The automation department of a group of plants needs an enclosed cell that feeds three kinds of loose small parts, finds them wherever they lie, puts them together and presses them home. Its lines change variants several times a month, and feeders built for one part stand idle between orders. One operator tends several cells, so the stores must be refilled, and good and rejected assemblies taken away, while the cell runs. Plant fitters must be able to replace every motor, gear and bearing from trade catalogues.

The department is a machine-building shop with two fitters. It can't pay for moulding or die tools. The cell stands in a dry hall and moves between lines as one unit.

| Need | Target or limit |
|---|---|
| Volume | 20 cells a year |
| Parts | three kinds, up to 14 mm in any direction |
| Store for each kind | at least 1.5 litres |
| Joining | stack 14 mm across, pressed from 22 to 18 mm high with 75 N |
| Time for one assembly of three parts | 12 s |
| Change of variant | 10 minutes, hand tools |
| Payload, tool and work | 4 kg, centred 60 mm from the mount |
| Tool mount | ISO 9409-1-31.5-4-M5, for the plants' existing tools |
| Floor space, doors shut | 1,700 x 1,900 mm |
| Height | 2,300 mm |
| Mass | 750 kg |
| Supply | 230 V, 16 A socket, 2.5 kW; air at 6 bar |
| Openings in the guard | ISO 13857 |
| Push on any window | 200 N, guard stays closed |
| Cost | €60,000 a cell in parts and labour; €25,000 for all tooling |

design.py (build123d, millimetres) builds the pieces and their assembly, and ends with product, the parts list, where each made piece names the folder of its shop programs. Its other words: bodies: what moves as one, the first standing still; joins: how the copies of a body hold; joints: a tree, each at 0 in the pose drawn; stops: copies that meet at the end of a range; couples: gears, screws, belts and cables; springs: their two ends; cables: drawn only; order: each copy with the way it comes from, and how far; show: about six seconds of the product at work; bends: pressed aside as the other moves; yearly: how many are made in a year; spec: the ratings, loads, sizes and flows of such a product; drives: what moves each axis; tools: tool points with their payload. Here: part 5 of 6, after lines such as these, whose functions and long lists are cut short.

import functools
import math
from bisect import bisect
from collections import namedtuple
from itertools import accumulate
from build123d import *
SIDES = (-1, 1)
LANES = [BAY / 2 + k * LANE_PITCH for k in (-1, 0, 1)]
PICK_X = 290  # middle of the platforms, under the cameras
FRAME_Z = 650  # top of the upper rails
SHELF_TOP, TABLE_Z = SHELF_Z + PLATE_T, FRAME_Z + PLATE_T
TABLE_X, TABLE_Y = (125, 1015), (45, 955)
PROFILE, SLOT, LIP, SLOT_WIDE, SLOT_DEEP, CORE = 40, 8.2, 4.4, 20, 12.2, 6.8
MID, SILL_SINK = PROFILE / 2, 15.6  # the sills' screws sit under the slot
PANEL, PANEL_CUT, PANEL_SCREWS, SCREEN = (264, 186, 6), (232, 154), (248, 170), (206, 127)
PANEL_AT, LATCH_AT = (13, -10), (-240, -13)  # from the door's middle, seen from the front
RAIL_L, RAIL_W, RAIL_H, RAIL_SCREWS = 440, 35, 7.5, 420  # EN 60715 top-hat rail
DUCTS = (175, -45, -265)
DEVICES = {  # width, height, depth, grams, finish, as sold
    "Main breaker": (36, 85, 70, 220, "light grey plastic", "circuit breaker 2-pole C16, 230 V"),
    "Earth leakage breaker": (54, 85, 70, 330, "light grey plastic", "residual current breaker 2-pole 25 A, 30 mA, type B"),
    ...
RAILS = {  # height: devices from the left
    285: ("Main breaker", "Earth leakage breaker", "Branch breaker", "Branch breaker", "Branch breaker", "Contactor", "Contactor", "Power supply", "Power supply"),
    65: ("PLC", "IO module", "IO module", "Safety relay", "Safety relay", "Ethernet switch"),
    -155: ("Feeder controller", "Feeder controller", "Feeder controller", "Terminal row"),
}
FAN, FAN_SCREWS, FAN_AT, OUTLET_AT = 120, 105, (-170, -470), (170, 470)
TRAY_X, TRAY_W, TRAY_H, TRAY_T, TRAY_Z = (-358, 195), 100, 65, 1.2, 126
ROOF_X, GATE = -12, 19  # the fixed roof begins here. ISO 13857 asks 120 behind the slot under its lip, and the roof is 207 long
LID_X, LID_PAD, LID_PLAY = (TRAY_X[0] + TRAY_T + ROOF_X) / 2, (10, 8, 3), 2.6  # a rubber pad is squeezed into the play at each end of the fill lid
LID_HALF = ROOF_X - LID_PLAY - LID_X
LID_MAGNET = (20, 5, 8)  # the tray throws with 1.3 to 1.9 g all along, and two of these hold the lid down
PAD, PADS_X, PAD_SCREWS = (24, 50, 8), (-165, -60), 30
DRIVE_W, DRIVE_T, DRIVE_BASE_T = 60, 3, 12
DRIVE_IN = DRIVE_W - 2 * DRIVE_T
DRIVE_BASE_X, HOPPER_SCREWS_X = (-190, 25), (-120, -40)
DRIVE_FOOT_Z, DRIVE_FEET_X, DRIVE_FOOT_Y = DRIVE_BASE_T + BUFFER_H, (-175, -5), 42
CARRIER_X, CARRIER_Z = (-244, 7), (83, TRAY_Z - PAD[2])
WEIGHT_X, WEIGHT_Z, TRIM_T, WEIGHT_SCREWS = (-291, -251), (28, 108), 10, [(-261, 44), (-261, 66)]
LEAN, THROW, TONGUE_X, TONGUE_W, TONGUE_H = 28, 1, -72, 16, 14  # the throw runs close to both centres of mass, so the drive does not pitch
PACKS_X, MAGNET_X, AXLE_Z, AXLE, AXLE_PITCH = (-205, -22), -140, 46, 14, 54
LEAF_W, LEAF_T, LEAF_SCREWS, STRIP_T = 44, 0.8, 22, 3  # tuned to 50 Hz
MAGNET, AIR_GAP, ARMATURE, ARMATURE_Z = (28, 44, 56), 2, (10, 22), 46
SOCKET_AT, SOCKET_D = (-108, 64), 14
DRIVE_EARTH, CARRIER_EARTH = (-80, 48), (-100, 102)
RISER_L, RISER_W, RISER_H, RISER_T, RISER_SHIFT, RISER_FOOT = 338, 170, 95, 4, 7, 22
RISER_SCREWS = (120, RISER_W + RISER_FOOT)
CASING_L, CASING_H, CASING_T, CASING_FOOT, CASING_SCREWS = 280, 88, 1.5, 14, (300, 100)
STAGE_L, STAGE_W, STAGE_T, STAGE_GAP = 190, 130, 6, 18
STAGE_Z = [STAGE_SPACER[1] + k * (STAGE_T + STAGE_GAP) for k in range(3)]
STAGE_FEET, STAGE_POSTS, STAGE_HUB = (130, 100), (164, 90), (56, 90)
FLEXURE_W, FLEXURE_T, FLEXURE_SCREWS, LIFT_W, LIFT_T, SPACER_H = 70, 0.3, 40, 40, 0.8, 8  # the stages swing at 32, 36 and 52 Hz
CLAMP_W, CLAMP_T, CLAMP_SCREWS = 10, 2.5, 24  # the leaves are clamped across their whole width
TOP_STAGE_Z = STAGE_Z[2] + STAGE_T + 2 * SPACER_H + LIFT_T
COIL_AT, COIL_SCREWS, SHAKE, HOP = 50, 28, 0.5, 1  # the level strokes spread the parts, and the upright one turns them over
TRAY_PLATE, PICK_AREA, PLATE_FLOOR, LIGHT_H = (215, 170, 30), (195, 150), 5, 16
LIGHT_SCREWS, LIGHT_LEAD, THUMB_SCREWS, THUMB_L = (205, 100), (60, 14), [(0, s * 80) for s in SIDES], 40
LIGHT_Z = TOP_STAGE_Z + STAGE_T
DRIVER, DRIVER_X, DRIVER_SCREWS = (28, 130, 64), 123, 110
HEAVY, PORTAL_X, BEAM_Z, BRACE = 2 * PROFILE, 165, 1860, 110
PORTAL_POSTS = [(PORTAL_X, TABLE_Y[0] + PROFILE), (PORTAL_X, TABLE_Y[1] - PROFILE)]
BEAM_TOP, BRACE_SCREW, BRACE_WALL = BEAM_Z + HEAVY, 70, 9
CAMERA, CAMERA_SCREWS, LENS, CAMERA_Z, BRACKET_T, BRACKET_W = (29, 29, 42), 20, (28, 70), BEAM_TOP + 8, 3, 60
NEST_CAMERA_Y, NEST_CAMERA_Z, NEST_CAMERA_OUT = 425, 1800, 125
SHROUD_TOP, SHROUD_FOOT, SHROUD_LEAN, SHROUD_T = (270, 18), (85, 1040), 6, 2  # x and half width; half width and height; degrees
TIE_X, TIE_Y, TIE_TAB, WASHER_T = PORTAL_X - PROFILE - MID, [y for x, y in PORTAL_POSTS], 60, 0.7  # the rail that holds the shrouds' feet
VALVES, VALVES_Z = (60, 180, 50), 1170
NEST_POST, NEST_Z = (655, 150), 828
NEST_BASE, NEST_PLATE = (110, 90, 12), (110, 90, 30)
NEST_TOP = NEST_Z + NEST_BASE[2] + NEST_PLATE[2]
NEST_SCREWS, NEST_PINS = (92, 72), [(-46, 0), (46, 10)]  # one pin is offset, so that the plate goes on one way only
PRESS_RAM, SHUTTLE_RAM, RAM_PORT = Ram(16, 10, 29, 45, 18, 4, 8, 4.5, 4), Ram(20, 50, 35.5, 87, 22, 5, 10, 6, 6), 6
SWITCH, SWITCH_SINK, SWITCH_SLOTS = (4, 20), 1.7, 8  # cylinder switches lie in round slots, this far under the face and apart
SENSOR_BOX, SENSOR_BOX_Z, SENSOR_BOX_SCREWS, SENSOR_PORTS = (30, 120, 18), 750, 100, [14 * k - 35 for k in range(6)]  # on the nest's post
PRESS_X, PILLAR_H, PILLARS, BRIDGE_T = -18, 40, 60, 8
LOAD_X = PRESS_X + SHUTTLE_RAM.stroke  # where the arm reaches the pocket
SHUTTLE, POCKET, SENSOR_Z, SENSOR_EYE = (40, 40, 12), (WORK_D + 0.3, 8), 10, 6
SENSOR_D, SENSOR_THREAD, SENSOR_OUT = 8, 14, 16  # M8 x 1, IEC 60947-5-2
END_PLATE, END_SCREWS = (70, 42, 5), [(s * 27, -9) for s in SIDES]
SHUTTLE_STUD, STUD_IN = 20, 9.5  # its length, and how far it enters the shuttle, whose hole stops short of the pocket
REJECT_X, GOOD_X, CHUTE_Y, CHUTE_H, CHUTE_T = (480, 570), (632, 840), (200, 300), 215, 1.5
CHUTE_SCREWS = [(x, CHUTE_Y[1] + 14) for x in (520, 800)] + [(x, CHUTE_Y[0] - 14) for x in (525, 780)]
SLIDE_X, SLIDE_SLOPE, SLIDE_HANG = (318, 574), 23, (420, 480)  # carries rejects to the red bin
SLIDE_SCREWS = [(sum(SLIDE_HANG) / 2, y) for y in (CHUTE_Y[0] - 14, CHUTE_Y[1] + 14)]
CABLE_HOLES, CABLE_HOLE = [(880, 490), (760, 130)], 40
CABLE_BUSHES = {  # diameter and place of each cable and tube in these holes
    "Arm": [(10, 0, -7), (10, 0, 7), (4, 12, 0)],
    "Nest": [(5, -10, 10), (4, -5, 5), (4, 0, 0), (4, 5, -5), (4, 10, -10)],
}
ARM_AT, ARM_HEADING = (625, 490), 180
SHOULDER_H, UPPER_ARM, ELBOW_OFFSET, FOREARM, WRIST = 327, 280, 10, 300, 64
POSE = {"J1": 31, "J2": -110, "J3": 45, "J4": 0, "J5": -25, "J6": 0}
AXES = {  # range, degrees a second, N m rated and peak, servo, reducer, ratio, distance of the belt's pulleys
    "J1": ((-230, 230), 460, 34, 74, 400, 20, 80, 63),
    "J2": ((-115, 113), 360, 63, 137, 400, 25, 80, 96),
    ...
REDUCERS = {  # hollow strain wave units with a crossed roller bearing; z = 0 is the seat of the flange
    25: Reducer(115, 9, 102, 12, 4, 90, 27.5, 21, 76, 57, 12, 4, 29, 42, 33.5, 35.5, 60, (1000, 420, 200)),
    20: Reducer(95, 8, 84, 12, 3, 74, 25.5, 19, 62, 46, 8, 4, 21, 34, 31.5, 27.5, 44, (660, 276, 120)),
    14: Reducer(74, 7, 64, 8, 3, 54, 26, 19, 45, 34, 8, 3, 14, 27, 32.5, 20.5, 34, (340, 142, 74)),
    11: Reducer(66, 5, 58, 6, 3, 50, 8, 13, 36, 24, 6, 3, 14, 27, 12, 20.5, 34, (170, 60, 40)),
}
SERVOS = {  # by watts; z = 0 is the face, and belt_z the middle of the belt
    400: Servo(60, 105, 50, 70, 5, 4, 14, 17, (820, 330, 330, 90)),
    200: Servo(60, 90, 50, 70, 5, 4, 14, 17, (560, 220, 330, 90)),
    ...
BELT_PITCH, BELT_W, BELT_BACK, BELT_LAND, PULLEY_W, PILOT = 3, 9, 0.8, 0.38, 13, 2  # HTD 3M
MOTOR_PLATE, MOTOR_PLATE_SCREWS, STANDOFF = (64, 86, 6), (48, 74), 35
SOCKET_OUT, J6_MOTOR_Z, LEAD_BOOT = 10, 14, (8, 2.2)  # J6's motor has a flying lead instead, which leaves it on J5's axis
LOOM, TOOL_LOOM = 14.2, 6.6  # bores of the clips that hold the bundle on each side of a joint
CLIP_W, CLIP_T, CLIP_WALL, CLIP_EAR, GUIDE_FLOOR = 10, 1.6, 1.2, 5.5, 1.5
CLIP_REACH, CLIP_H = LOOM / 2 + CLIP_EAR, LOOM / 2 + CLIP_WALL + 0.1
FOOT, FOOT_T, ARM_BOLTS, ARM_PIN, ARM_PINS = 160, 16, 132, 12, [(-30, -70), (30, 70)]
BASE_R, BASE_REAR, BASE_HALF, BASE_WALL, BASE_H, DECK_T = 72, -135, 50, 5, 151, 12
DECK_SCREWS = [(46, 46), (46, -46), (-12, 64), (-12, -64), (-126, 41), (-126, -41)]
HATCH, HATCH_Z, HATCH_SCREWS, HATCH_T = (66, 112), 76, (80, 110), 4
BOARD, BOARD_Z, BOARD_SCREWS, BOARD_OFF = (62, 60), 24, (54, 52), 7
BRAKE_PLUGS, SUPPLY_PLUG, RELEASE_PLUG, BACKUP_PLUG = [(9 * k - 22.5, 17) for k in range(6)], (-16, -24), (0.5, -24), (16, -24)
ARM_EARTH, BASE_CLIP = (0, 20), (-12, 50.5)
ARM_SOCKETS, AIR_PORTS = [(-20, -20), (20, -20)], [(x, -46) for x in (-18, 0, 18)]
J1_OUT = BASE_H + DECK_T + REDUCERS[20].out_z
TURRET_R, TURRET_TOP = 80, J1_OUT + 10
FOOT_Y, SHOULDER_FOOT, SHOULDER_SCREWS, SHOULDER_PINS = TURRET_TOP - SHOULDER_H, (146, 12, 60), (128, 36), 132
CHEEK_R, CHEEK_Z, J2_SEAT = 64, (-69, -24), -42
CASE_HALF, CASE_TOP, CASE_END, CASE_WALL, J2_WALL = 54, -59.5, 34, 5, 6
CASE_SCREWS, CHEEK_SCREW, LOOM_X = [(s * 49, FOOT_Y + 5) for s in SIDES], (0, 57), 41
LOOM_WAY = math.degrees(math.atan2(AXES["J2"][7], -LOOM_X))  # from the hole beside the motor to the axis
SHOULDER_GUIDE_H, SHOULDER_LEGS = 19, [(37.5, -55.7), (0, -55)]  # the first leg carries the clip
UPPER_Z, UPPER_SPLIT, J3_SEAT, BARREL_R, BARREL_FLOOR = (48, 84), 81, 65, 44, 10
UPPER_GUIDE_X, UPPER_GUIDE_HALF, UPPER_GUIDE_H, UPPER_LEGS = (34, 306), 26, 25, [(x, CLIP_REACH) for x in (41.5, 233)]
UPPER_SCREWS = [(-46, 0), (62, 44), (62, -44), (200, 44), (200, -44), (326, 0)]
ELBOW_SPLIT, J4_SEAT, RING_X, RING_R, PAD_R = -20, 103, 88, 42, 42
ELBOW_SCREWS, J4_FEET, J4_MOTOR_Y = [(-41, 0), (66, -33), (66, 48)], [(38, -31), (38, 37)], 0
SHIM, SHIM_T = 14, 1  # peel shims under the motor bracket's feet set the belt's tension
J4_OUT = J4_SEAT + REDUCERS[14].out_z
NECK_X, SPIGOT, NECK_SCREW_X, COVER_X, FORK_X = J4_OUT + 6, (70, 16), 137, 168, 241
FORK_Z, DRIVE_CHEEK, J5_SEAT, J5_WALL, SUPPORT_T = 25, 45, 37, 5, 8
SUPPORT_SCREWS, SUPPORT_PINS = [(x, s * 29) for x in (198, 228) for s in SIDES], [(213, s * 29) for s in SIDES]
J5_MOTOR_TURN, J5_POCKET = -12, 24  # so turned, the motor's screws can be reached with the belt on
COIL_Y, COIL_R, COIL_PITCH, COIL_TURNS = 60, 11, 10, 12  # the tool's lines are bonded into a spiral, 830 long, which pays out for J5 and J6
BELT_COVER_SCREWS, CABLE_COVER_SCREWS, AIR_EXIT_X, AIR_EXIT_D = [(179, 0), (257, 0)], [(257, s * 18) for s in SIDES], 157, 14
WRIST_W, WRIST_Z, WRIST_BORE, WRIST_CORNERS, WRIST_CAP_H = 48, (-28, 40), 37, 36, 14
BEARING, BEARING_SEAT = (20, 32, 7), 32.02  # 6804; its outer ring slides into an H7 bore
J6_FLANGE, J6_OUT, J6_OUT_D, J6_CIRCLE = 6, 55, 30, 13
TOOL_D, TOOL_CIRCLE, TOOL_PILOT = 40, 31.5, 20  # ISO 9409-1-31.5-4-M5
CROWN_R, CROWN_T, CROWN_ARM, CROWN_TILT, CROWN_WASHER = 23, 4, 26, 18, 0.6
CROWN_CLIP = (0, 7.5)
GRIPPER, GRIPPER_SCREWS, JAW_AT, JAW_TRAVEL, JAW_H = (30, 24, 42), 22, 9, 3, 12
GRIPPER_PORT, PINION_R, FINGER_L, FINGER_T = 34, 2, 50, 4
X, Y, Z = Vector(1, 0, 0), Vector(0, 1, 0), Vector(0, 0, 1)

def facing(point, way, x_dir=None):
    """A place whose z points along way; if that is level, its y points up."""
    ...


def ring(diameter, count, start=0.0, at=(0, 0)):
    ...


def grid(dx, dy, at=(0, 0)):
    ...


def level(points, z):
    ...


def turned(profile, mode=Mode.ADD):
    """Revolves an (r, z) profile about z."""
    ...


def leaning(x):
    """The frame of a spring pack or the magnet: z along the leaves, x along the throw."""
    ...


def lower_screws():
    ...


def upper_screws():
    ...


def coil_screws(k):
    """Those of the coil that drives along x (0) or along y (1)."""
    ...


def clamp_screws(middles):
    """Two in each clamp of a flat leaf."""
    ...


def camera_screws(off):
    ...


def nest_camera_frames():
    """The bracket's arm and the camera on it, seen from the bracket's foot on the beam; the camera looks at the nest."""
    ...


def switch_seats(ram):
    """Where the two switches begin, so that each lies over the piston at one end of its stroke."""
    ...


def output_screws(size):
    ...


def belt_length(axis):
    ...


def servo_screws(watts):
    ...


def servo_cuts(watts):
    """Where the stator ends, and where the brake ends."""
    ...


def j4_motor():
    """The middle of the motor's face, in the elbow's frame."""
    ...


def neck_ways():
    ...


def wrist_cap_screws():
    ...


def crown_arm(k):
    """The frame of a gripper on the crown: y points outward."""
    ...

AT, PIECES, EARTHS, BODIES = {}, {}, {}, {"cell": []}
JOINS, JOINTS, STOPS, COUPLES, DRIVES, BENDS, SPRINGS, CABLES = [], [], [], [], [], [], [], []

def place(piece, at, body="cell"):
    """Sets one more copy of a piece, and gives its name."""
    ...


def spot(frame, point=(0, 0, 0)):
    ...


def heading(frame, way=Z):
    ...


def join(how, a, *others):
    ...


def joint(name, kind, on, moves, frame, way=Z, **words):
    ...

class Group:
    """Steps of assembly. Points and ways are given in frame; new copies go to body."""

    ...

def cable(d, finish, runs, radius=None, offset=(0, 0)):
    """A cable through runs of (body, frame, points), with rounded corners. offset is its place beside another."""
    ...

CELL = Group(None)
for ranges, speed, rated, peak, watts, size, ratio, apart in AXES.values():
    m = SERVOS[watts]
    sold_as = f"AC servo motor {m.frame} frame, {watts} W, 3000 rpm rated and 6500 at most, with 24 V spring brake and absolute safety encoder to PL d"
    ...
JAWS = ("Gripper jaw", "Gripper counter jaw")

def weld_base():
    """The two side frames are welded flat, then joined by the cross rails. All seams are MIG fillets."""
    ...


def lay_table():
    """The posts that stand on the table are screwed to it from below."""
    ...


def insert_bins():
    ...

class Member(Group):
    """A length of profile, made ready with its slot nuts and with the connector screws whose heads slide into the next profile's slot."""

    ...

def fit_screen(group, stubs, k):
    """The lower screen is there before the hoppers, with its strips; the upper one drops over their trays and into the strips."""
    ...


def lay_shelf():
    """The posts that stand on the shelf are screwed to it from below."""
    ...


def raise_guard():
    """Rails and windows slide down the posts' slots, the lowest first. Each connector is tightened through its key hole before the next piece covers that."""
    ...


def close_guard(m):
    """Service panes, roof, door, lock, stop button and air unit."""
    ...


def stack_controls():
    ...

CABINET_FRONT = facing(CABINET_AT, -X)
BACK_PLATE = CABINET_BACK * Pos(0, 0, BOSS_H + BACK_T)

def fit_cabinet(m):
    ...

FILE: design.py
def fit_hopper(n, y):
    """The magnet pulls the tray back and down; the leaves throw it forward and up. All screws here are set with thread locker."""
    lane, moving = Pos(0, y, SHELF_TOP), f"hopper {n}"
    site, drive, top = CELL.seen_from(lane), Group(f"drive {n}", lane), Group(f"tray {n}", lane, moving)
    site.add("Drive base", Location(), Z, 30)
    site.screws("Countersunk", 6, 25, [(x, 0, DRIVE_BASE_T) for x in HOPPER_SCREWS_X])
    feet = [(x, s * DRIVE_FOOT_Y) for x in DRIVE_FEET_X for s in SIDES]
    site.add("Rubber buffer", [Pos(*p, DRIVE_BASE_T) for p in feet], Z, 10)

    side = drive.add("Right side plate")
    drive.bulkheads("Feeder socket", SOCKET_D, [facing((SOCKET_AT[0], -DRIVE_W / 2, SOCKET_AT[1]), -Y)], DRIVE_T)
    inside = lambda x, z, way: facing((x, -DRIVE_IN / 2, z), Y, way)
    drive.earth(f"drive {n}", inside(*DRIVE_EARTH, Z), DRIVE_T)
    for k, x in enumerate(PACKS_X):
        pack = Group(f"spring pack {n}.{k + 1}", lane * leaning(x))
        leaf = pack.add("Hopper leaf", facing((AXLE / 2, 0, AXLE_PITCH / 2), X))
        for z, body in ((0, "cell"), (AXLE_PITCH, moving)):
            jaws = pack.add("Spring axle", Pos(0, 0, z), -X, 10, body), pack.add("Leaf clamp", facing((AXLE / 2 + LEAF_T, 0, z), X), X, 10, body)
            pack.screws("Cap", 5, 16, [(AXLE / 2 + LEAF_T + STRIP_T, s * LEAF_SCREWS / 2, z) for s in SIDES], X, body)
        BENDS.extend([leaf, jaw] for jaw in jaws)
        drive.put(pack, Y, 60)
    pole = lane * leaning(MAGNET_X)
    magnet = drive.put([place("Feeder magnet", pole), place("Armature", pole * Pos(MAGNET[0] / 2 + AIR_GAP + ARMATURE[0] / 2, 0, ARMATURE_Z), moving)], Y, 60)
    drive.add("Counterweight", Location(), Y, 60)
    drive.add("Left side plate", Location(), Y, 30)
    drive.add("Trim weight", facing((WEIGHT_X[0], 0, sum(WEIGHT_Z) / 2), -X), -X, 10)
    drive.screws("Button", 8, 20, [(WEIGHT_X[0] - TRIM_T, 0, sum(WEIGHT_Z) / 2)], -X)

    tray = top.add("Hopper tray", Pos(TRAY_X[0], 0, TRAY_Z))
    rim = TRAY_Z + TRAY_H - TRAY_T
    join("weld", tray, top.add("Tray roof", Pos(ROOF_X, 0, rim), Z, 30), *top.add("Tray pad", [Pos(x, 0, CARRIER_Z[1]) for x in PADS_X], -Z, 10))
    magnets = top.add("Lid magnet", [Pos(LID_X, s * (TRAY_W / 2 - TRAY_T - LID_MAGNET[1] / 2), rim) for s in SIDES], Z, 20)
    join("glue", tray, *magnets)
    carrier = top.add("Tray carrier", Location(), -Z, 10)
    top.earth(moving, inside(*CARRIER_EARTH, X), DRIVE_T)
    top.screws("Button", 6, 10, [(x, s * PAD_SCREWS / 2, CARRIER_Z[1] - DRIVE_T) for x in PADS_X for s in SIDES], -Z, travel=45)
    drive.put(top, Vector(heading(leaning(0))), 50)
    for s in SIDES:
        drive.screws("Button", 5, 10, [(x, s * DRIVE_W / 2, z) for x, z in lower_screws()], Y * s)
        drive.screws("Button", 5, 10, [(x, s * DRIVE_W / 2, z) for x, z in upper_screws()], Y * s, moving)
    site.put(drive, Z, 60)
    site.screws("Cap", 4, 8, level(feet, DRIVE_FOOT_Z + DRIVE_T))
    lid = Group(f"fill lid {n}", lane * Pos(LID_X, 0, rim), moving)
    sheet = lid.add("Fill lid")
    for s in SIDES:
        join("glue", sheet, lid.add("Lid pad", facing((s * LID_HALF, 0, -2 - LID_PAD[1] / 2), X * s), X * s, 10))
    site.put(lid, Z, 20)
    join("magnet", sheet, *magnets)
    joint(moving, "slide", "cell", moving, pole * Pos(MAGNET[0] / 2, 0, ARMATURE_Z), X, range=[-THROW, THROW])
    STOPS.extend({"joint": moving, "at": s * THROW, "between": [carrier, side]} for s in SIDES)
    DRIVES.append({"joint": moving, "by": magnet, "rated": 90, "peak": 160, "speed": 320})


def fit_platform(n, y):
    """Three stages on leaves, one above the other, each with its voice coil. All screws here are set with thread locker."""
    top, bodies = Pos(PICK_X, y, TABLE_Z + RISER_H), ["cell", *(f"platform {n} {axis}" for axis in "xyz")]
    stack = Group(f"stages {n}", top)
    for k, z in enumerate(STAGE_Z):
        stage, deck = Group(f"stage {n}.{k + 1}", top * Pos(0, 0, z), bodies[k]), Pos(0, 0, STAGE_T)
        stage.add("Stage")
        seat = (Pos(-COIL_AT, 0, 0), Pos(COIL_AT, 0, 0) * Rot(0, 0, 90), Location())[k]
        coil = ("Flat coil", "Flat coil", "Round coil")[k]
        pair = stage.put([place(f"{coil} magnet", stage.frame * deck * seat, bodies[k]), place(coil, stage.frame * deck * seat, bodies[k + 1])], Z, 20)
        stage.screws("Button", 4, 10, level(coil_screws(k) if k < 2 else [(0, 0)], 0), -Z)
        stroke = (SHAKE, SHAKE, HOP)[k]
        joint(bodies[k + 1], "slide", bodies[k], bodies[k + 1], stage.frame * deck * seat, (X, X, Z)[k], range=[-stroke, stroke])
        DRIVES.append({"joint": bodies[k + 1], "by": pair, "rated": 45, "peak": 110, "speed": round(2 * math.pi * 60 * stroke, -1)})  # at 60 Hz
        stack.put(stage, Z, 30)
        if k:
            stack.screws("Button", 4, 10, level(coil_screws(k - 1), z + STAGE_T), body=bodies[k])
            for way in ((X, -X), (Y, -Y))[k - 1]:
                edge = stack.seen_from(top * facing(way * ((STAGE_L, STAGE_W)[k - 1] / 2) + Z * (z - STAGE_GAP / 2), way), bodies[k - 1])
                leaf, reach = edge.add("Upright leaf", Location(), Z, 10), (STAGE_GAP + STAGE_T) / 2
                for v, body in ((-reach, bodies[k - 1]), (reach, bodies[k])):
                    edge.add("Stage clamp", Pos(0, v, FLEXURE_T), Z, 10, body)
                    edge.screws("Cap", 3, 10, [(s * FLEXURE_SCREWS / 2, v, FLEXURE_T + CLAMP_T) for s in SIDES], Z, body)
                SPRINGS.append({"copy": leaf, "from": [bodies[k - 1], spot(edge.frame, (0, -reach, FLEXURE_T / 2))], "to": [bodies[k], spot(edge.frame, (0, reach, FLEXURE_T / 2))]})

    lift, leaf_z = Group(f"lift {n}", top, bodies[3]), STAGE_Z[2] + STAGE_T + SPACER_H
    join("press", lift.add("Top stage", Pos(0, 0, TOP_STAGE_Z)), lift.add("Lead bush", Pos(*LIGHT_LEAD, TOP_STAGE_Z), -Z, 10))
    lift.add("Leaf spacer", [Pos(*p, leaf_z + LIFT_T) for p in grid(*STAGE_HUB)], -Z, 10)
    leaves = lift.add("Flat leaf", [Pos(0, s * STAGE_POSTS[1] / 2, leaf_z) for s in SIDES], -Z, 10, bodies[2])
    lift.add("Leaf strip", [Pos(*p, leaf_z - CLAMP_T) for p in grid(*STAGE_HUB)], -Z, 10)
    lift.screws("Button", 3, 16, level(clamp_screws(grid(*STAGE_HUB)), leaf_z - CLAMP_T), -Z)
    for leaf, s in zip(leaves, SIDES):
        rim, hub = (spot(top, (x / 2 - 3, s * STAGE_POSTS[1] / 2, leaf_z + LIFT_T / 2)) for x in (STAGE_POSTS[0], STAGE_HUB[0]))
        SPRINGS.append({"copy": leaf, "from": [bodies[2], rim], "to": [bodies[3], hub]})
    stack.add("Leaf spacer", [Pos(*p, leaf_z - SPACER_H) for p in grid(*STAGE_POSTS)], Z, 10, bodies[2])
    stack.put(lift, Z, 30)
    for s in SIDES:
        stack.add("Leaf strip", [Pos(*p, leaf_z + LIFT_T) for p in grid(*STAGE_POSTS) if p[0] * s > 0], X * s, 40, bodies[2])
    stack.screws("Button", 3, 16, level(clamp_screws(grid(*STAGE_POSTS)), leaf_z + LIFT_T + CLAMP_T), Z, bodies[2], 35)
    stack.screws("Countersunk", 3, 10, [(s * 8, 0, LIGHT_Z) for s in SIDES], Z, bodies[3])

    unit = Group(f"platform {n}", top)
    unit.clinch_nuts(4, level(grid(*CASING_SCREWS), -RISER_T), -Z, unit.add("Riser"))
    unit.add("Stage spacer", [Pos(*p, 0) for p in grid(*STAGE_FEET)], Z, 10)
    unit.put(stack, Z, 20)
    unit.screws("Cap", 4, 25, level(grid(*STAGE_FEET), -RISER_T), -Z, travel=RISER_H + 30)
    unit.add("Platform driver", Pos(DRIVER_X, 0, 0), Z, 100)
    unit.screws("Button", 4, 10, level([(DRIVER_X, s * DRIVER_SCREWS / 2) for s in SIDES], -RISER_T), -Z, travel=RISER_H + 10)
    unit.add("Platform casing", Pos(0, 0, CASING_H) * Rot(180, 0, 0), Z, 110)
    unit.screws("Button", 4, 10, level(grid(*CASING_SCREWS), CASING_T), travel=100)
    unit.add("Backlight", Pos(0, 0, LIGHT_Z), Z, 10, bodies[3])
    unit.screws("Cap", 3, 12, level(grid(*LIGHT_SCREWS), LIGHT_Z + 8), Z, bodies[3], 25)
    unit.add("Feeder plate", Pos(0, 0, LIGHT_Z + LIGHT_H), Z, 10, bodies[3])
    unit.add("Thumb screw", [Pos(*p, LIGHT_Z + LIGHT_H + TRAY_PLATE[2]) for p in THUMB_SCREWS], Z, THUMB_L + 5, bodies[3])
    CELL.put(unit, Z, 250)
    CELL.screws("Cap", 6, 16, level(grid(*RISER_SCREWS, (PICK_X + RISER_SHIFT, y)), TABLE_Z + RISER_T), travel=250)

NEST = Pos(*NEST_POST, NEST_TOP)
PRESS = NEST * Pos(PRESS_X, 0, PILLAR_H + BRIDGE_T)
END_PLATE_AT = NEST * facing((NEST_PLATE[0] / 2, 0, -SHUTTLE[2] / 2), X)
SHUTTLE_DRIVE = END_PLATE_AT * Pos(0, 0, END_PLATE[2]) * Rot(0, 0, 90)
NEST_SENSOR_AT = facing((LOAD_X, -NEST_PLATE[1] / 2, SENSOR_Z - NEST_PLATE[2]), -Y)
SENSOR_BOX_AT = facing((NEST_POST[0] + PROFILE, NEST_POST[1] - MID, SENSOR_BOX_Z), X)
NEST_CAMERA_FOOT = facing((PORTAL_X + PROFILE, NEST_CAMERA_Y, BEAM_Z + PROFILE), X)


def close_cable_holes(table):
    """The bushes are laid round the cables, then bonded in, so that a push from below can't lift them."""
    for use, hole in zip(CABLE_BUSHES, CABLE_HOLES):
        join("glue", table, CELL.add(f"{use} cable bush", Pos(*hole, TABLE_Z), Z, 30))


def fit_chutes():
    CELL.add("Reject slide", Pos(SLIDE_X[1], sum(CHUTE_Y) / 2, FRAME_Z), -Z, 150)
    CELL.screws("Button", 6, 10, level(SLIDE_SCREWS, FRAME_Z - CHUTE_T), -Z)
    chutes = Group("chutes")
    back = chutes.add("Chute back", Pos(0, CHUTE_Y[1], TABLE_Z))
    for use, xs in (("Reject", REJECT_X), ("Good", GOOD_X)):
        chute = Group(f"{use.lower()} chute")
        walls = chute.add(f"{use} duct", Pos(sum(xs) / 2, CHUTE_Y[0], TABLE_Z))
        join("weld", walls, back, chute.add(f"{use} funnel", Pos(xs[0] + CHUTE_T, CHUTE_Y[0] + CHUTE_T, TABLE_Z), Y, 110))
        chutes.put(chute, -Y, 20)
    CELL.put(chutes, Z, 320)
    CELL.screws("Button", 6, 10, level(CHUTE_SCREWS, TABLE_Z + CHUTE_T), travel=320)


def fit_ram(group, use, ram, head, length, wall, speed):
    """Its rated force is three quarters of what 6 bar gives; the studs in the rods are set with thread locker."""
    body, push = use.lower(), 0.6 * math.pi * ram.bore ** 2 / 4
    pair = group.put([place(f"{use} cylinder", group.frame), place(f"{use} rod", group.frame, body)], Z, 20)
    group.screws(head, ram.screw, length, level(grid(ram.pitch, ram.pitch), -wall), -Z)
    join("clamp", pair[0], *group.add("Cylinder switch", [Pos(*p) for p in switch_seats(ram)], Z, ram.length))
    joint(body, "slide", "cell", body, group.frame, -Z, range=[0, ram.stroke])
    DRIVES.append({"joint": body, "by": pair, "rated": round(0.75 * push), "peak": round(0.75 * push), "speed": speed})


def fit_nest(post):
    CELL.add("Sensor box", SENSOR_BOX_AT, X, 30)
    post.fasten(CELL, "Cap", 20, [spot(SENSOR_BOX_AT, (0, s * SENSOR_BOX_SCREWS / 2, 9)) for s in SIDES], X, 9, 40)
    stand = CELL.seen_from(Pos(*NEST_POST, NEST_Z + NEST_BASE[2]))
    base = stand.add("Nest base", Pos(0, 0, -NEST_BASE[2]), Z, 100)
    stand.screws("Countersunk", 8, 25, level(grid(PROFILE, PROFILE), 0))
    stand.dowels(8, 20, level(NEST_PINS, 0), Z, base)

    press, feed = Group("press", PRESS), Group("shuttle drive", SHUTTLE_DRIVE)
    press.add("Press bridge", Pos(0, 0, -BRIDGE_T))
    fit_ram(press, "Press", PRESS_RAM, "Cap", 16, BRIDGE_T, 100)
    press.add("Punch stud", Pos(0, 0, 8 - PRESS_RAM.out), -Z, 20, "press")
    press.add("Press punch", Pos(0, 0, -PRESS_RAM.out), -Z, 30, "press")
    feed.put(place("End plate", END_PLATE_AT))
    fit_ram(feed, "Shuttle", SHUTTLE_RAM, "Countersunk", 12, END_PLATE[2], 200)
    feed.add("Shuttle stud", Pos(0, 0, SHUTTLE_STUD - STUD_IN - SHUTTLE_RAM.out), -Z, 25, "shuttle")
    feed.put(place("Shuttle", NEST * Pos(LOAD_X, 0, -SHUTTLE[2]), "shuttle"), -Z, 20)

    nest = Group("nest", NEST)
    nest.add("Nest plate", Pos(0, 0, -NEST_PLATE[2]))
    nest.put(feed, Z, 50)
    nest.seen_from(END_PLATE_AT).screws("Cap", 5, 14, level(END_SCREWS, END_PLATE[2]), travel=110)
    nest.sensor("Nest sensor", SENSOR_D, NEST_SENSOR_AT, 0)
    nest.add("Press pillar", [Pos(PRESS_X, s * PILLARS / 2, 0) for s in SIDES], Z, 10)
    nest.put(press, Z, 40)
    nest.screws("Cap", 5, 60, [(PRESS_X, s * PILLARS / 2, PILLAR_H + BRIDGE_T) for s in SIDES], travel=80)
    CELL.put(nest, Z, 150)
    CELL.seen_from(NEST).screws("Cap", 6, 35, level(grid(*NEST_SCREWS), -7), travel=130)


def fit_camera(group, frame):
    view = group.seen_from(frame)
    view.add("Camera", Location(), X, 30)
    view.screws("Cap", 3, 6, camera_screws(BRACKET_T), -X)
    view.add("Lens", Location(), -Z, 20)


def raise_portal(posts):
    beam = Member("Portal beam", (PORTAL_X, TABLE_Y[0], BEAM_Z + PROFILE), Y, TABLE_Y[1] - TABLE_Y[0], (False, False))
    CELL.put(beam, Z, 30)
    for post, (x, y), way in zip(posts, PORTAL_POSTS, (Y, -Y)):
        corner = Vector(x, y, BEAM_Z) + way * PROFILE
        CELL.add("Corner brace", facing(corner, Z, way.cross(Z)), way, 20)
        beam.fasten(CELL, "Cap", 20, [corner + way * BRACE_SCREW + X * s * MID - Z * BRACE_WALL for s in SIDES], -Z, BRACE_WALL, 80)
        post.fasten(CELL, "Cap", 20, [corner - Z * BRACE_SCREW + X * s * MID + way * BRACE_WALL for s in SIDES], way, BRACE_WALL, 80)
    tie_z = SHROUD_FOOT[1] - MID
    tie = CELL.put(Member("Tie rail", (TIE_X, TIE_Y[0], tie_z), Y, TIE_Y[1] - TIE_Y[0], (False, False), roll=-90), Z, 100)
    for post, y in zip(posts, (TIE_Y[0] + MID, TIE_Y[1] - MID)):
        seat = Vector(TIE_X - MID + SLOT_DEEP, y, tie_z)
        CELL.add("Safety washer", facing(seat, -X), -X, 20)
        post.fasten(CELL, "Button", 40, [seat - X * WASHER_T], -X, PROFILE - SLOT_DEEP + WASHER_T, 60)
    for y in LANES:
        CELL.add("Shroud", Pos(PORTAL_X + PROFILE, y, BEAM_Z), X, 150)
        tie.fasten(CELL, "Button", 12, [(TIE_X, y, SHROUD_FOOT[1] + SHROUD_T)], Z, SHROUD_T)
        beam.fasten(CELL, "Button", 12, [(PORTAL_X + PROFILE + SHROUD_T, y, BEAM_Z + PROFILE + s * MID) for s in SIDES], X, SHROUD_T, 80)
        head = Group(f"camera {LANES.index(y) + 1}")
        head.add("Camera bracket", Pos(PORTAL_X, y, BEAM_TOP))
        fit_camera(head, Pos(PICK_X, y, CAMERA_Z))
        CELL.put(head, Z, 100)
        beam.fasten(CELL, "Button", 14, [(PORTAL_X + s * MID, y, BEAM_TOP + BRACKET_T) for s in SIDES], Z, BRACKET_T)
    head = Group("nest camera")
    head.add("Nest camera bracket", NEST_CAMERA_FOOT)
    fit_camera(head, NEST_CAMERA_FOOT * nest_camera_frames()[1])
    CELL.put(head, X, 200)
    beam.fasten(CELL, "Button", 14, [spot(NEST_CAMERA_FOOT, (0, s * MID, BRACKET_T)) for s in SIDES], X, BRACKET_T)
    valves = facing((PORTAL_X + PROFILE, PORTAL_POSTS[1][1], VALVES_Z), X)
    CELL.add("Valve terminal", valves, X, 30)
    posts[1].fasten(CELL, "Cap", 18, [spot(valves, (MID, s * (VALVES[1] / 2 - 10), 8)) for s in SIDES], X, 8, 70)

BASE = Pos(*ARM_AT, TABLE_Z) * Rot(0, 0, ARM_HEADING)
TURRET = BASE * Rot(0, 0, POSE["J1"])
SHOULDER = TURRET * Pos(0, 0, SHOULDER_H) * Rot(90, 0, 0)
UPPER = SHOULDER * Rot(0, 0, 90 - POSE["J2"])
ELBOW = UPPER * Pos(UPPER_ARM, 0, 0) * Rot(0, 0, -90 - POSE["J3"])
FORE = ELBOW * Pos(0, ELBOW_OFFSET, 0) * Rot(POSE["J4"], 0, 0)
HAND = FORE * Pos(FOREARM, 0, 0) * Rot(0, 0, -POSE["J5"]) * Location(Plane((0, 0, 0), Z, X))
TOOL = HAND * Pos(0, 0, WRIST) * Rot(0, 0, POSE["J6"])
LINKS = dict(zip(AXES, zip(("cell", "shoulder", "upper arm", "elbow", "forearm", "wrist"), ("shoulder", "upper arm", "elbow", "forearm", "wrist", "tool"))))
MOTORS = {}
HATCH_AT = BASE * facing((BASE_REAR, 0, HATCH_Z), -X)
BOARD_AT = Pos(0, BOARD_Z, -BOARD_OFF) * Rot(0, 180, 0)
GRIPS = [TOOL * crown_arm(k) for k in range(3)]

class Axle:
    """One driven axis. seat: the reducer's frame on the fixed link; turned: its frame on the moving link; sense: 1 if the axis turns about the seat's z."""

    def __init__(self, name, seat, turned, motor, sense):
        self.name, self.seat, self.turned, self.motor = name, seat, turned, motor
        (low, high), speed, rated, peak, self.watts, self.size, ratio, self.apart = AXES[name]
        self.on, self.moves = LINKS[name]
        MOTORS[name] = motor
        self.shaft, self.rotor = f"{name} wave generator" if self.apart else f"{name} rotor", f"{name} rotor"
        self.servo = [place(f"Servo {self.watts} {part}", motor, self.rotor if part == "rotor" else self.on) for part in ("stator", "rotor", "brake", "encoder")]
        gear = f"Reducer {self.size}" if self.apart else "Wrist gear"
        self.gear = [place(f"{gear} housing", seat, self.on), place(f"{gear} output", turned, self.moves), place(f"{gear} input", seat, self.shaft)]
        joint(name, "hinge", self.on, self.moves, seat, Z * sense, range=[low - POSE[name], high - POSE[name]])
        joint(self.shaft, "hinge", self.on, self.shaft, seat, Z * sense)
        COUPLES.append({"follows": self.shaft, "drive": name, "ratio": -ratio, "between": [self.gear[2], self.gear[1]], "unit": True})
        DRIVES.append({"joint": name, "by": self.servo[:2], "rated": rated, "peak": peak, "speed": speed, "brake": True})

    def fit_reducer(self, group, flange_screw):
        """It goes into its bore with the pulley on its hub."""
        r, unit, view = REDUCERS[self.size], Group(f"{self.name} reducer", self.seat, self.shaft), group.seen_from(self.seat, self.on)
        belt_z = PILOT - r.hub_z - PULLEY_W / 2
        unit.put(self.gear)
        self.wheel = unit.add(f"Reducer {self.size} pulley", Pos(0, 0, belt_z), -Z, 15)
        unit.screws("Cap", 3, 14, level(ring(r.hub_circle, 3), belt_z - PULLEY_W / 2 + 3), -Z)
        view.put(unit, Z, 140)
        view.screws("Cap", r.screw, flange_screw, level(ring(r.circle, r.count, 180 / r.count), r.thick), travel=45)

    def fit_motor(self, group, wall, length):
        """The motor comes from behind its wall; the pulley's set screw bears on the flat."""
        m, teeth, view = SERVOS[self.watts], REDUCERS[self.size].teeth, group.seen_from(self.motor, self.on)
        view.put(self.servo, -Z, 130)
        view.screws("Button", m.screw, length, level(servo_screws(self.watts), wall))
        belt = self.belt_frame()
        wheel = Location(Plane(spot(self.motor, (0, 0, m.belt_z)), heading(belt, X), heading(self.motor)))
        self.pinion = view.put(place(f"Motor pulley {teeth}", wheel, self.rotor), Z, 20)
        AT[f"Servo {self.watts} rotor"][int(self.servo[1].split("-")[1]) - 1] = wheel * Pos(0, 0, -m.belt_z)
        group.seen_from(wheel, self.rotor).screws("Set", 4, 8, [(m.shaft / 2 + 7, 0, 0)], X, travel=25)
        joint(self.rotor, "hinge", self.on, self.rotor, self.motor)

    def belt_frame(self):
        centre = Vector(spot(self.seat, (0, 0, PILOT - REDUCERS[self.size].hub_z - PULLEY_W / 2)))
        return Location(Plane(centre, Vector(spot(self.motor, (0, 0, SERVOS[self.watts].belt_z))) - centre, heading(self.seat)))

    def fit_belt(self, group):
        belt = group.put(place(f"Belt {belt_length(AXES[self.name])}", self.belt_frame(), self.on), in_place="wound")
        COUPLES.append({"follows": self.rotor, "drive": self.shaft, "between": [self.pinion, self.wheel], "belt": belt})

    def fit_link(self, group, link, copy, head, length, web, travel):
        """Screws the next link to the output, and glues the liner in."""
        r, view = REDUCERS[self.size], group.seen_from(self.turned, self.moves)
        view.put(link, Z, travel)
        view.screws(head, r.out_screw, length, level(output_screws(self.size), r.out_z + web), travel=travel)
        join("glue", copy, view.add(f"Cable liner {self.size}", Location(), Z, travel + 60))


def cover(group, piece, screws, z, way, travel=50, from_rim=False):
    """from_rim: the piece is modelled with its rim on z = 0."""
    group.add(piece, Pos(0, 0, z * from_rim), way, travel)
    group.screws("Cap", 3, 12, [Vector(*p, z) + way * 6 for p in screws], way, travel=55)


def fit_clip(group, piece, at, thread, length, head="Button"):
    view = group.seen_from(group.frame * at)
    view.add(piece, Location(), Z, 20)
    view.screws(head, thread, length, [(0, 0, CLIP_T)], travel=length + 20)


def fit_grip(group, axle, casting, web):
    """The bush that holds the bundle where it leaves a hollow shaft."""
    view = group.seen_from(axle.turned, axle.moves)
    join("press", casting, view.add(f"Loom grip {axle.size}", facing((0, 0, REDUCERS[axle.size].out_z + web), -Z), Z, 20))


def build_base(arm):
    deck_z, r = BASE_H + DECK_T, REDUCERS[20]
    motor = Pos(-AXES["J1"][7], 0, BASE_H - STANDOFF - MOTOR_PLATE[2])
    j1 = Axle("J1", BASE * Pos(0, 0, deck_z), TURRET * Pos(0, 0, deck_z), BASE * motor, 1)
    deck, drive = Group("deck", BASE), Group("J1 motor", BASE * motor)
    deck.add("Deck", Pos(0, 0, BASE_H))
    j1.fit_reducer(deck, 14)
    posts = grid(*MOTOR_PLATE_SCREWS, (-AXES["J1"][7], 0))
    deck.add("Standoff", [Pos(*p, BASE_H) for p in posts], -Z, 20)
    drive.add("Motor plate")
    j1.fit_motor(drive, MOTOR_PLATE[2], 12)
    deck.put(drive, -Z, 40)
    deck.screws("Cap", 5, 14, level(posts, BASE_H - STANDOFF - MOTOR_PLATE[2]), -Z, travel=120)
    j1.fit_belt(deck)
    for k in range(2):
        deck.add("Standoff", Pos(*BASE_CLIP, BASE_H - k * STANDOFF), -Z, 20)
    fit_clip(deck, "Loom clip", facing((*BASE_CLIP, BASE_H - 2 * STANDOFF), -Z, -Y), 5, 10, "Cap")
    arm.add("Arm base")
    arm.put(deck, Z, 160)
    arm.screws("Cap", 5, 16, level(DECK_SCREWS, deck_z - 5.5), travel=40)

    hatch = Group("connector plate", HATCH_AT)
    hatch.add("Connector plate")
    hatch.bulkheads("Arm socket", 20, [Pos(*p, HATCH_T) for p in ARM_SOCKETS], HATCH_T)
    hatch.bulkheads("Air port", 10, [Pos(*p, HATCH_T) for p in AIR_PORTS], HATCH_T)
    hatch.earth("arm", Pos(*ARM_EARTH, HATCH_T), HATCH_T)
    spacers = grid(*BOARD_SCREWS, (0, BOARD_Z))
    hatch.add("Board spacer", [Pos(*p, -BOARD_OFF) for p in spacers], -Z, 20)
    hatch.add("Brake board", BOARD_AT, -Z, 20)
    hatch.screws("Button", 3, 12, level(spacers, -BOARD_OFF - 1.6), -Z)
    arm.put(hatch, -X, 40)
    arm.seen_from(HATCH_AT).screws("Button", 4, 10, level(grid(*HATCH_SCREWS), HATCH_T), travel=60)

    turret = Group("turret", TURRET, "shoulder")  # its pins are pressed on the bench, which spares the reducer's bearing
    disc = turret.add("Turret", Pos(0, 0, J1_OUT))
    turret.dowels(5, 12, [(s * SHOULDER_PINS / 2, 0, TURRET_TOP) for s in SIDES], Z, disc)
    j1.fit_link(arm, turret, disc, "Countersunk", 12, 5, 30)


def build_shoulder(arm):
    back = CHEEK_Z[0]
    j2 = Axle("J2", SHOULDER * Pos(0, 0, J2_SEAT), UPPER * Pos(0, 0, J2_SEAT), SHOULDER * Pos(0, -AXES["J2"][7], back + J2_WALL) * Rot(0, 180, 0), -1)
    shoulder = Group("shoulder", SHOULDER, "shoulder")
    shoulder.add("Shoulder")
    j2.fit_reducer(shoulder, 16)
    j2.fit_motor(shoulder, J2_WALL, 12)
    j2.fit_belt(shoulder)
    shoulder.add("Shoulder loom guide", Pos(0, 0, back), -Z, 30)
    clip, leg = level(SHOULDER_LEGS, back - SHOULDER_GUIDE_H - GUIDE_FLOOR)
    fit_clip(shoulder, "Loom clip", facing(clip, -Z, (*polar(1, LOOM_WAY + 90), 0)), 4, 30)
    shoulder.screws("Button", 4, 30, [leg], -Z)
    cover(shoulder, "Motor cap", CASE_SCREWS, CASE_END, Z, 20, True)
    cover(shoulder, "Shoulder cover", [*CASE_SCREWS, CHEEK_SCREW], back, -Z, 50, True)
    view = arm.seen_from(SHOULDER, "shoulder")
    view.put(shoulder, Y, 30)
    view.screws("Cap", 6, 25, [(x, FOOT_Y + SHOULDER_FOOT[1], z) for x, z in grid(*SHOULDER_SCREWS)], Y, travel=220)
    return j2


def build_upper_arm(arm, j2):
    top, flip = UPPER_Z[1], Rot(180, 0, 0)
    motor = UPPER * Pos(UPPER_ARM - AXES["J3"][7], 0, top)
    j3 = Axle("J3", UPPER * Pos(UPPER_ARM, 0, J3_SEAT) * flip, ELBOW * Pos(0, 0, J3_SEAT) * flip, motor, 1)
    link, drive = Group("upper arm", UPPER, "upper arm"), Group("J3 motor", motor, "upper arm")
    casting = link.add("Upper arm")
    j3.fit_reducer(link, 14)
    drive.add("Motor plate")
    j3.fit_motor(drive, MOTOR_PLATE[2], 12)
    link.put(drive, Z, 110)
    link.screws("Button", 5, 14, level(grid(*MOTOR_PLATE_SCREWS, (UPPER_ARM - AXES["J3"][7], 0)), top + MOTOR_PLATE[2]), travel=30)
    j3.fit_belt(link)
    j2.fit_link(arm, link, casting, "Cap", 16, BARREL_FLOOR, 125)
    view = arm.seen_from(UPPER, "upper arm")
    view.add("Upper loom guide", Pos(0, 0, top), Z, 40)
    for leg in level(UPPER_LEGS, top + UPPER_GUIDE_H + GUIDE_FLOOR):
        fit_clip(view, "Loom clip", facing(leg, Z, -Y), 4, 35)
    cover(view, "Lower arm cover", UPPER_SCREWS[:3], top, Z)
    cover(view, "Upper arm cover", UPPER_SCREWS[3:], top, Z)
    return j3


def build_elbow(arm, j3):
    motor = ELBOW * facing(j4_motor(), X)
    j4 = Axle("J4", ELBOW * facing((J4_SEAT, ELBOW_OFFSET, 0), X), FORE * facing((J4_SEAT, 0, 0), X), motor, 1)
    link, drive, view = Group("elbow", ELBOW, "elbow"), Group("J4 motor", ELBOW, "elbow"), arm.seen_from(ELBOW, "elbow")
    casting = link.add("Elbow")
    j4.fit_reducer(link, 14)
    j3.fit_link(arm, link, casting, "Cap", 14, 8, 90)
    fit_grip(arm, j3, casting, 8)
    drive.add("Motor bracket")
    j4.fit_motor(drive, 3, 10)
    view.add("Peel shim", [Pos(*p, ELBOW_SPLIT - SHIM_T) for p in J4_FEET], -Z, 20)
    view.put(drive, -Z, 40)
    view.screws("Button", 4, 12, level(J4_FEET, ELBOW_SPLIT - SHIM_T - 3), -Z, travel=50)
    j4.fit_belt(arm)
    cover(view, "Elbow cover", ELBOW_SCREWS, ELBOW_SPLIT, -Z)
    hub = place("Forearm hub", FORE * facing((J4_OUT, 0, 0), X), "forearm")
    j4.fit_link(arm, hub, hub, "Cap", 12, 6, 40)
    fit_grip(arm, j4, hub, 6)


def build_forearm(arm):
    flip, half = Rot(180, 0, 0), WRIST_W / 2
    j5 = Axle("J5", FORE * Pos(FOREARM, 0, J5_SEAT) * flip, FORE * Pos(FOREARM, 0, J5_SEAT) * Rot(0, 0, -POSE["J5"]) * flip, FORE * Pos(FOREARM - AXES["J5"][7], 0, DRIVE_CHEEK - J5_WALL) * Rot(0, 0, J5_MOTOR_TURN), 1)
    seat = HAND * Pos(0, 0, WRIST_Z[1])
    j6 = Axle("J6", seat, seat * Rot(0, 0, POSE["J6"]), seat * Pos(0, 0, -J6_MOTOR_Z), 1)
    link = Group("forearm", FORE, "forearm")
    casting = link.add("Forearm")
    j5.fit_reducer(link, 12)
    j5.fit_motor(link, J5_WALL, 12)
    j5.fit_belt(link)
    cover(link, "Belt cover", BELT_COVER_SCREWS, DRIVE_CHEEK, Z)

    hand = link.seen_from(HAND, "wrist")
    housing = Group("wrist", HAND, "wrist")
    wrist = housing.add("Wrist")
    cover(housing, "Wrist cap", wrist_cap_screws(), WRIST_Z[0], -Z, 20, True)
    hand.put(housing, -X, 80)
    hand.screws("Cap", 3, 10, [(half - 5, y, z) for z, y in output_screws(11)], -X, travel=80)
    hand.put(j6.gear + j6.servo, Z, 90)
    hand.screws("Cap", 3, 12, level(grid(WRIST_CORNERS, WRIST_CORNERS), WRIST_Z[1] + J6_FLANGE), travel=30)
    stub = Group("trunnion", HAND * facing((-half, 0, 0), -X), "wrist")
    trunnion = stub.add("Trunnion")
    rings = stub.put([place(f"Wrist bearing {ring_name}", stub.frame * Pos(0, 0, 1), body) for ring_name, body in (("inner", "wrist"), ("outer", "forearm"))], Z, 20)
    hand.put(stub, -X, 20)
    join("press", trunnion, wrist, rings[0], hand.add("Trunnion bush", facing((-half - 1 - BEARING[2], 0, 0), X), -X, 20))
    link.dowels(5, 12, level(SUPPORT_PINS, -FORK_Z), -Z, casting)
    join("glue", link.add("Support cheek", Pos(0, 0, -FORK_Z), -Z, 30), rings[1])  # retaining compound, which sets once the ring has found its place
    join("press", casting, link.add("Air bush", facing((AIR_EXIT_X, RING_R, 0), -Y), Y, 20))
    link.screws("Countersunk", 4, 16, level(SUPPORT_SCREWS, -FORK_Z - SUPPORT_T), -Z)
    cover(link, "Cable cover", CABLE_COVER_SCREWS, -FORK_Z - SUPPORT_T, -Z)
    view = arm.seen_from(FORE, "forearm")
    view.put(link, X, 30)
    for way in (Vector(0, v.X, v.Y) for v in neck_ways()):
        view.screws("Countersunk", 4, 12, [way * (RING_R - 0.5) + X * NECK_SCREW_X], way)


def build_tool(arm):
    view, tool = arm.seen_from(TOOL, "tool"), Group("tool", TOOL, "tool")
    flange = Group("tool flange", TOOL, "tool")  # its pin is pressed on the bench, which spares the wrist gear's bearing
    plate = flange.add("Tool flange", Pos(0, 0, J6_OUT - WRIST))
    flange.dowels(5, 8, [(-TOOL_CIRCLE / 2, 0, 0)], Z, plate)
    view.put(flange, Z, 20)
    view.screws("Countersunk", 3, 10, level(ring(J6_CIRCLE, 4, 45), J6_OUT - WRIST + 4), travel=20)
    tool.add("Tool crown")
    fit_clip(tool, "Tool clip", facing((*CROWN_CLIP, CROWN_T), Z, -Y), 4, 6)
    for k, grip in enumerate(GRIPS, 1):
        head, jaws = Group(f"gripper {k}", grip, "tool"), (f"jaw {k}", f"counter jaw {k}")
        sides = [grip * Rot(0, 0, turn) for turn in (0, 180)]
        unit = head.put([place("Gripper body", grip, "tool"), *map(place, JAWS, sides, jaws), place("Gripper pinion", grip, f"pinion {k}")])
        join("clamp", unit[0], head.add("Gripper switch", Pos(0, SWITCH_SINK - GRIPPER[1] / 2, 6), -Z, 30))
        for side, jaw in zip(sides, jaws):
            finger = head.seen_from(side * facing((JAW_AT + 2.5, 0, GRIPPER[2] + 0.2), X), jaw)
            finger.add("Finger", Location(), Z, 10)
            finger.screws("Cap", 3, 8, [(0, y, FINGER_T) for y in (3, 9)])
            joint(jaw, "slide", "tool", jaw, side * Pos(0, 0, GRIPPER[2]), -X, range=[0, JAW_TRAVEL])
        joint(f"pinion {k}", "hinge", "tool", f"pinion {k}", grip * Pos(0, 0, GRIPPER[2] - 6))
        COUPLES.append({"follows": f"pinion {k}", "drive": jaws[0], "ratio": math.degrees(1 / PINION_R), "between": [unit[3], unit[1]], "unit": True})
        COUPLES.append({"follows": jaws[1], "drive": f"pinion {k}", "ratio": math.radians(PINION_R), "between": [unit[2], unit[3]], "unit": True})
        DRIVES.append({"joint": jaws[0], "by": unit[:2], "rated": 34, "peak": 34, "speed": 30})
        tool.seen_from(grip).put(head, Z, 20)
        tool.seen_from(grip).screws("Button", 3, 10, [(s * GRIPPER_SCREWS / 2, 0, -CROWN_T) for s in SIDES], -Z)
    view.put(tool, Z, 20)
    view.add("Crown washer", [Pos(x, y, CROWN_T) for x, y in ring(TOOL_CIRCLE, 4, 45)], Z, 90)
    view.screws("Button", 5, 10, level(ring(TOOL_CIRCLE, 4, 45), CROWN_T + CROWN_WASHER), travel=90)


def fit_arm(table):
    """The arm is built from the base out, with thread locker on its screws, then pinned and bolted to the table.
    The ranges are the bare arm's; the controller's safe zones keep it off the guard and the fixtures, and the tool off the forearm."""
    arm, site = Group("arm", BASE), CELL.seen_from(BASE)
    build_base(arm)
    build_elbow(arm, build_upper_arm(arm, build_shoulder(arm)))
    build_forearm(arm)
    build_tool(arm)
    site.dowels(ARM_PIN, 20, level(ARM_PINS, 0), Z, table)
    site.put(arm, Z, 100)
    for s in SIDES:
        site.screws("Cap", 10, 30, [(k * ARM_BOLTS / 2, s * ARM_BOLTS / 2, FOOT_T) for k in SIDES], travel=40, then=Y * s * 200)

RUNNERS = weld_base()
TABLE, PORTAL, STAND = lay_table()
fit_arm(TABLE)
fit_chutes()
fit_nest(STAND)
for lane, lane_y in enumerate(LANES, 1):
    fit_platform(lane, lane_y)
STUBS = lay_shelf()
for lane, lane_y in enumerate(LANES, 1):
    fit_hopper(lane, lane_y)
fit_screen(CELL, STUBS, 1)
raise_portal(PORTAL)
stack_controls()
GUARD = raise_guard()
fit_cabinet(GUARD)
close_cable_holes(TABLE)
close_guard(GUARD)
insert_bins()


# Rail            source                              feeds                                   by
# 230 V 16 A      mains inlet, main breaker C16       earth leakage breaker, branch breakers  mains lead 3 x 2.5
# earth           terminal row                        cabinet, door, frame, hoppers, arm      green and yellow wires, a strap to each tray, a core in each loom
# 230 V 13 A      earth leakage breaker, unswitched   transformer, then the arm controller    leads 3 x 2.5
# 230 V 6 A       branch breaker, the contactors      feeder controllers, one magnet each     leads 3 x 0.75 with earth
# 24 V 20 A, A    power supply 1, the contactors      platform drivers 1 and 2 (8 A each)     hybrid leads, power and Ethernet
# 24 V 20 A, B    power supply 2                      driver 3 (through the contactors), PLC, modules, switch, panel, fan, vision controller, valves, dump valve
# 24 V 0.2 A      rail B, inputs of the IO modules    nest sensor, four cylinder switches     the sensor box and its trunk lead
# 24 V 0.1 A      rail B, inputs of the IO modules    two bin sensors                         a lead each
# 24 V 2.5 A      platform driver                     three voice coils and the backlight     pairs
# 24 V 0.2 A      vision controller                   four cameras                            Ethernet leads
# 200 V 9 A peak  servo drives in the arm controller  motors of J1 to J3                      power lead and socket, four cores of 0.5 in each 5 mm loom
# 200 V 3 A peak  servo drives in the arm controller  motors of J4 to J6                      power lead and socket, four cores of 0.2 in each 4 mm loom
# 24 V 2 A        arm controller, one output an axis  brake board, six brakes (0.25 A each)   signal lead and socket, two cores of 0.08 in each loom
# 5 V, 3.6 V cell arm controller, brake board         six serial encoders                     signal lead and socket, six screened cores of 0.05 in each loom
# 24 V 0.1 A      arm controller's hand inputs        three gripper switches                  power lead and socket, the tool lead
# 6 bar           air unit                            valve terminal: grippers, shuttle, press tubes
# Both emergency stops act in two channels on the first safety relay, and the door lock on the second. Their contacts lie in series, so either at once drops the contactors
# and opens the dump valve. Through the yellow lead the first trips the controller's emergency stop input, and the second its guard input: the arm is braked by its drives,
# and after 0.3 s their torque is cut and the brakes close. The controller stays on. With its mode key at teach, the pendant's enabling switch stands in for the guard input only,
# so the arm can be taught at low speed, or each brake released alone, with the door open, and the emergency stops still act. The green button resets both relays.
# The PLC fires the shuttle and the press only on their switches, and holds a finished part while its bin is out.
# The looms are single ETFE cores in a braided sleeve; their contacts go into the plugs after threading. Each earth core ends on its motor's frame, which is bolted to bare metal of its link.
BLACK, GREY, ORANGE, AIR, EARTH = "black rubber", "grey rubber", "#d9731a plastic", "#7fa8d8 plastic", "green yellow plastic"
BUNDLE = {"J2": (-2.3, 3.7), "J3": (-4.2, -1.3), "J4": (-0.9, -4.8), "J5": (0.5, -0.2), "J6": (4.8, 0.8), "tool": (2.6, -3.3), "air 1": (1.4, 3), "air 2": (3.5, 3.8), "air 3": (5.3, -2.5)}  # 14 across
BUNDLE_SHIFT, BUNDLE_TURN = 3.1, 165  # the six lines that pass J4 are 10 across, about a centre this far off


def pair(d, runs, colours=("red plastic", "blue plastic")):
    """Two single cores side by side."""
    for s, colour in zip(SIDES, colours):
        cable(d, colour, runs, offset=(s * (d / 2 + 0.1), 0))


def to_socket(axis, *heights):
    """The last run of a motor's loom: along the motor, from these heights over its socket."""
    watts = AXES[axis][4]
    x, z = -(SERVOS[watts].frame + SOCKET_OUT) / 2, servo_cuts(watts)[1] - 1
    return LINKS[axis][0], MOTORS[axis], [(x, 0, z + height) for height in (*heights, 0)]


def beside(runs, offset):
    """The points of runs, as (body, frame, points) of their own, moved sideways to a place in the bundle's section."""
    nodes = [(body, Vector(spot(frame, p))) for body, frame, points in runs for p in points]
    ways = [(b[1] - a[1]).normalized() for a, b in zip(nodes, nodes[1:])]
    side = Z.rotate(Axis((0, 0, 0), ways[0]), BUNDLE_TURN)
    out, moved = side * offset[0] + ways[0].cross(side) * offset[1], []
    for (body, p), a, b in zip(nodes, [ways[0], *ways], [*ways, ways[-1]]):
        moved.append((body, Location(), [p + out - a * (out.dot(a + b) / a.dot(a + b))]))
        if a.get_angle(b) > 0.5:
            out = out.rotate(Axis((0, 0, 0), a.cross(b)), a.get_angle(b))
    return moved


def wire_arm():
    """The looms lie in one bundle through the hollow shafts, where they twist between two clamps; each leaves it at its motor."""
    under, j2_y, back = FOOT_Y + 2, -AXES["J2"][7], CHEEK_Z[0] - SHOULDER_GUIDE_H - GUIDE_FLOOR - CLIP_H
    far, low, wall_y = UPPER_Z[1] + UPPER_GUIDE_H + GUIDE_FLOOR + CLIP_H, BASE_H - 2 * STANDOFF - CLIP_H, BASE_CLIP[1] - CLIP_REACH
    trunk = [
        ("cell", BASE, [(-80, wall_y, low), (18, wall_y, low), (-1, 0, low + 24)]),
        ("shoulder", SHOULDER, [(-1, under, 0), (LOOM_X, under, 0), (LOOM_X, j2_y, 0), (LOOM_X, j2_y, back), (0, 0, back)]),
        ("upper arm", UPPER, [(0, 0, far), (UPPER_ARM + 1, 0, far)]),
        ("elbow", ELBOW, [(0, 0, 0), (40, ELBOW_OFFSET, 0)]),
        ("forearm", FORE, [(J4_OUT + 14, 0, 0)]),
    ]
    power, signal = (Vector(BASE_REAR + 10, -y, HATCH_Z + z) for y, z in ARM_SOCKETS)

    def line(name, nodes, start):
        """From start to the trunk, and along so many of its corners. Past the elbow the six last lines close up."""
        u, v = BUNDLE[name]
        return [("cell", BASE, [start, start + X * 9]), *(beside(trunk, (u, v))[:10] + beside(trunk, (u - BUNDLE_SHIFT, v))[10:])[:nodes]]

    cable(5, ORANGE, [("cell", BASE, [power]), to_socket("J1", 42)])
    cable(5, ORANGE, [*line("J2", 4, power), ("shoulder", SHOULDER, [(36, under + 4, 10), (36, j2_y - 6, 27)])])
    cable(5, ORANGE, [*line("J3", 9, power), to_socket("J3", far - 13)])
    cable(4, ORANGE, [*line("J4", 10, power), ("elbow", ELBOW, [(0, -3, 10), (14, -25, -10)]), to_socket("J4", 28)])
    cable(4, ORANGE, [*line("J5", 13, power), ("forearm", FORE, [(COVER_X - 4, 4, 10)]), to_socket("J5", 25)])
    cable(4, ORANGE, [*line("J6", 13, power), ("forearm", FORE, [(COVER_X - 8, -14, 0), (179, -14, 0), (179, -14, -40), (240, 0, -41), (FOREARM, 0, -41)]), ("wrist", HAND, [(-SERVOS[30].frame / 2 - LEAD_BOOT[1], 0, 0)])])
    for k in range(len(AXES)):  # each loom's brake and encoder cores part from it for the signal socket
        cable(2.5, GREY, [("cell", BASE, [signal + Z * (k - 2.5), signal + Vector(11, 0, k - 2.5), power + Vector(11, 0, k - 2.5)])])

    splice = (17, -1, 28)  # a moulded fork, where the tool lead parts for the three switches

    def spiral(dx, offset):
        """Out through the air bush, round the spiral, and through the clip on the crown."""
        corners = [(AIR_EXIT_X + dx + COIL_PITCH * k / 4, COIL_Y + COIL_R * (1, 1, -1, -1)[k % 4], -2 * COIL_R * (0, 1, 1, 0)[k % 4]) for k in range(4 * COIL_TURNS + 1)]
        y, z = CROWN_CLIP[1] - TOOL_LOOM / 2 - CLIP_EAR + offset[0], CROWN_T + TOOL_LOOM / 2 + CLIP_WALL + offset[1]
        return [("forearm", FORE, [(AIR_EXIT_X + dx, 0, 0), *corners]), ("tool", TOOL, [(-62, -32 + dx, -20), (-52, y, z), (17, y, z), (17, y, z + 16)])]

    for k, (grip, dx, offset) in enumerate(zip(GRIPS, (-3.5, -1.5, 0.5), ((-1.9, 0.5), (0, 2), (1.9, 0.5)))):
        port = Vector(BASE_REAR + 10, -AIR_PORTS[k][0], HATCH_Z + AIR_PORTS[k][1])
        start, *rest = line(f"air {k + 1}", 13, port)
        fitting = ("tool", grip, [(0, -GRIPPER[1] / 2 - 20, GRIPPER_PORT), (0, -GRIPPER[1] / 2 - 6, GRIPPER_PORT)])
        cable(2, AIR, [start, ("cell", BASE, [(port.X + 12, wall_y - 4, low - 14)]), *rest, *spiral(dx, offset), fitting], 10.5)
        cable(2.5, BLACK, [("tool", TOOL, [splice]), ("tool", grip, [(0, -GRIPPER[1] / 2 - 9, 24), (0, -GRIPPER[1] / 2, 24)])])
    cable(3, BLACK, [*line("tool", 13, power), *spiral(3, (0, -1.4)), ("tool", TOOL, [splice])], 10.5)

    inlet = lambda x, socket: (-socket[0] + x / 5, socket[1] - BOARD_Z + 5)
    for x, y in (*BRAKE_PLUGS, SUPPLY_PLUG, BACKUP_PLUG):
        pair(1.2, [("cell", HATCH_AT * BOARD_AT, [(x, y, 2), (x, y, 21), (*inlet(x, ARM_SOCKETS[1]), 21), (*inlet(x, ARM_SOCKETS[1]), 3)])])
    cable(3, GREY, [("cell", HATCH_AT * BOARD_AT, [(*RELEASE_PLUG, 2), (*RELEASE_PLUG, 21), (*inlet(0, ARM_SOCKETS[1]), 21), (*inlet(0, ARM_SOCKETS[1]), 3)])])


def wire_cabinet():
    terminals, spots = list(RAILS)[-1], {}
    for (y, devices), duct in zip(RAILS.items(), DUCTS):
        x = 20 - RAIL_L / 2
        for device in devices:
            width, height = DEVICES[device][:2]
            spots.setdefault(device, []).append((x + width / 2, y - height / 2))
            x += width + 4
            slot = 20 * round((x - 4 - width / 2) / 20)
            if device != "Terminal row":
                pair(2.5, [("cell", BACK_PLATE, [(slot, y - height / 2, 25), (slot, duct, 25), (RAIL_L / 2 + 20, duct, 25), (RAIL_L / 2 + 20, terminals, 25), (184, terminals, 25)])], ("brown plastic", "blue plastic"))
    duct = ("cell", BACK_PLATE, [(40, terminals, RAIL_H + 45), (40, terminals, 110)])
    cable(6, GREY, [duct, ("cell", CABINET_FRONT, [(230, -200, -45), (230, -330, -30)]), ("cabinet door", CABINET_FRONT, [(160, -330, -20), (PANEL_AT[0], -250, -10), (PANEL_AT[0], PANEL_AT[1] - PANEL_CUT[1] / 2, -10)])])
    pair(1.6, [("cell", BACK_PLATE, [(50, terminals, RAIL_H + 45), (50, terminals, 80), (50, FAN_AT[1], 80), (FAN_AT[0], FAN_AT[1], 80), (FAN_AT[0], FAN_AT[1], -58)])])
    start = lambda x: ("cell", BACK_PLATE, [(x, terminals + 12, RAIL_H + 45), (x, terminals + 12, 125)])
    cable(3.5, EARTH, [start(38), ("cell", EARTHS["cabinet"], [(30, 0, 135), (30, 0, 0), (0, 0, 0)])])
    cable(3.5, EARTH, [start(44), ("cell", CABINET_FRONT, [(230, -215, -35), (230, -460, -30)]), ("cabinet door", EARTHS["cabinet door"], [(40, 0, 60), (25, 0, 0), (0, 0, 0)])])
    return spots
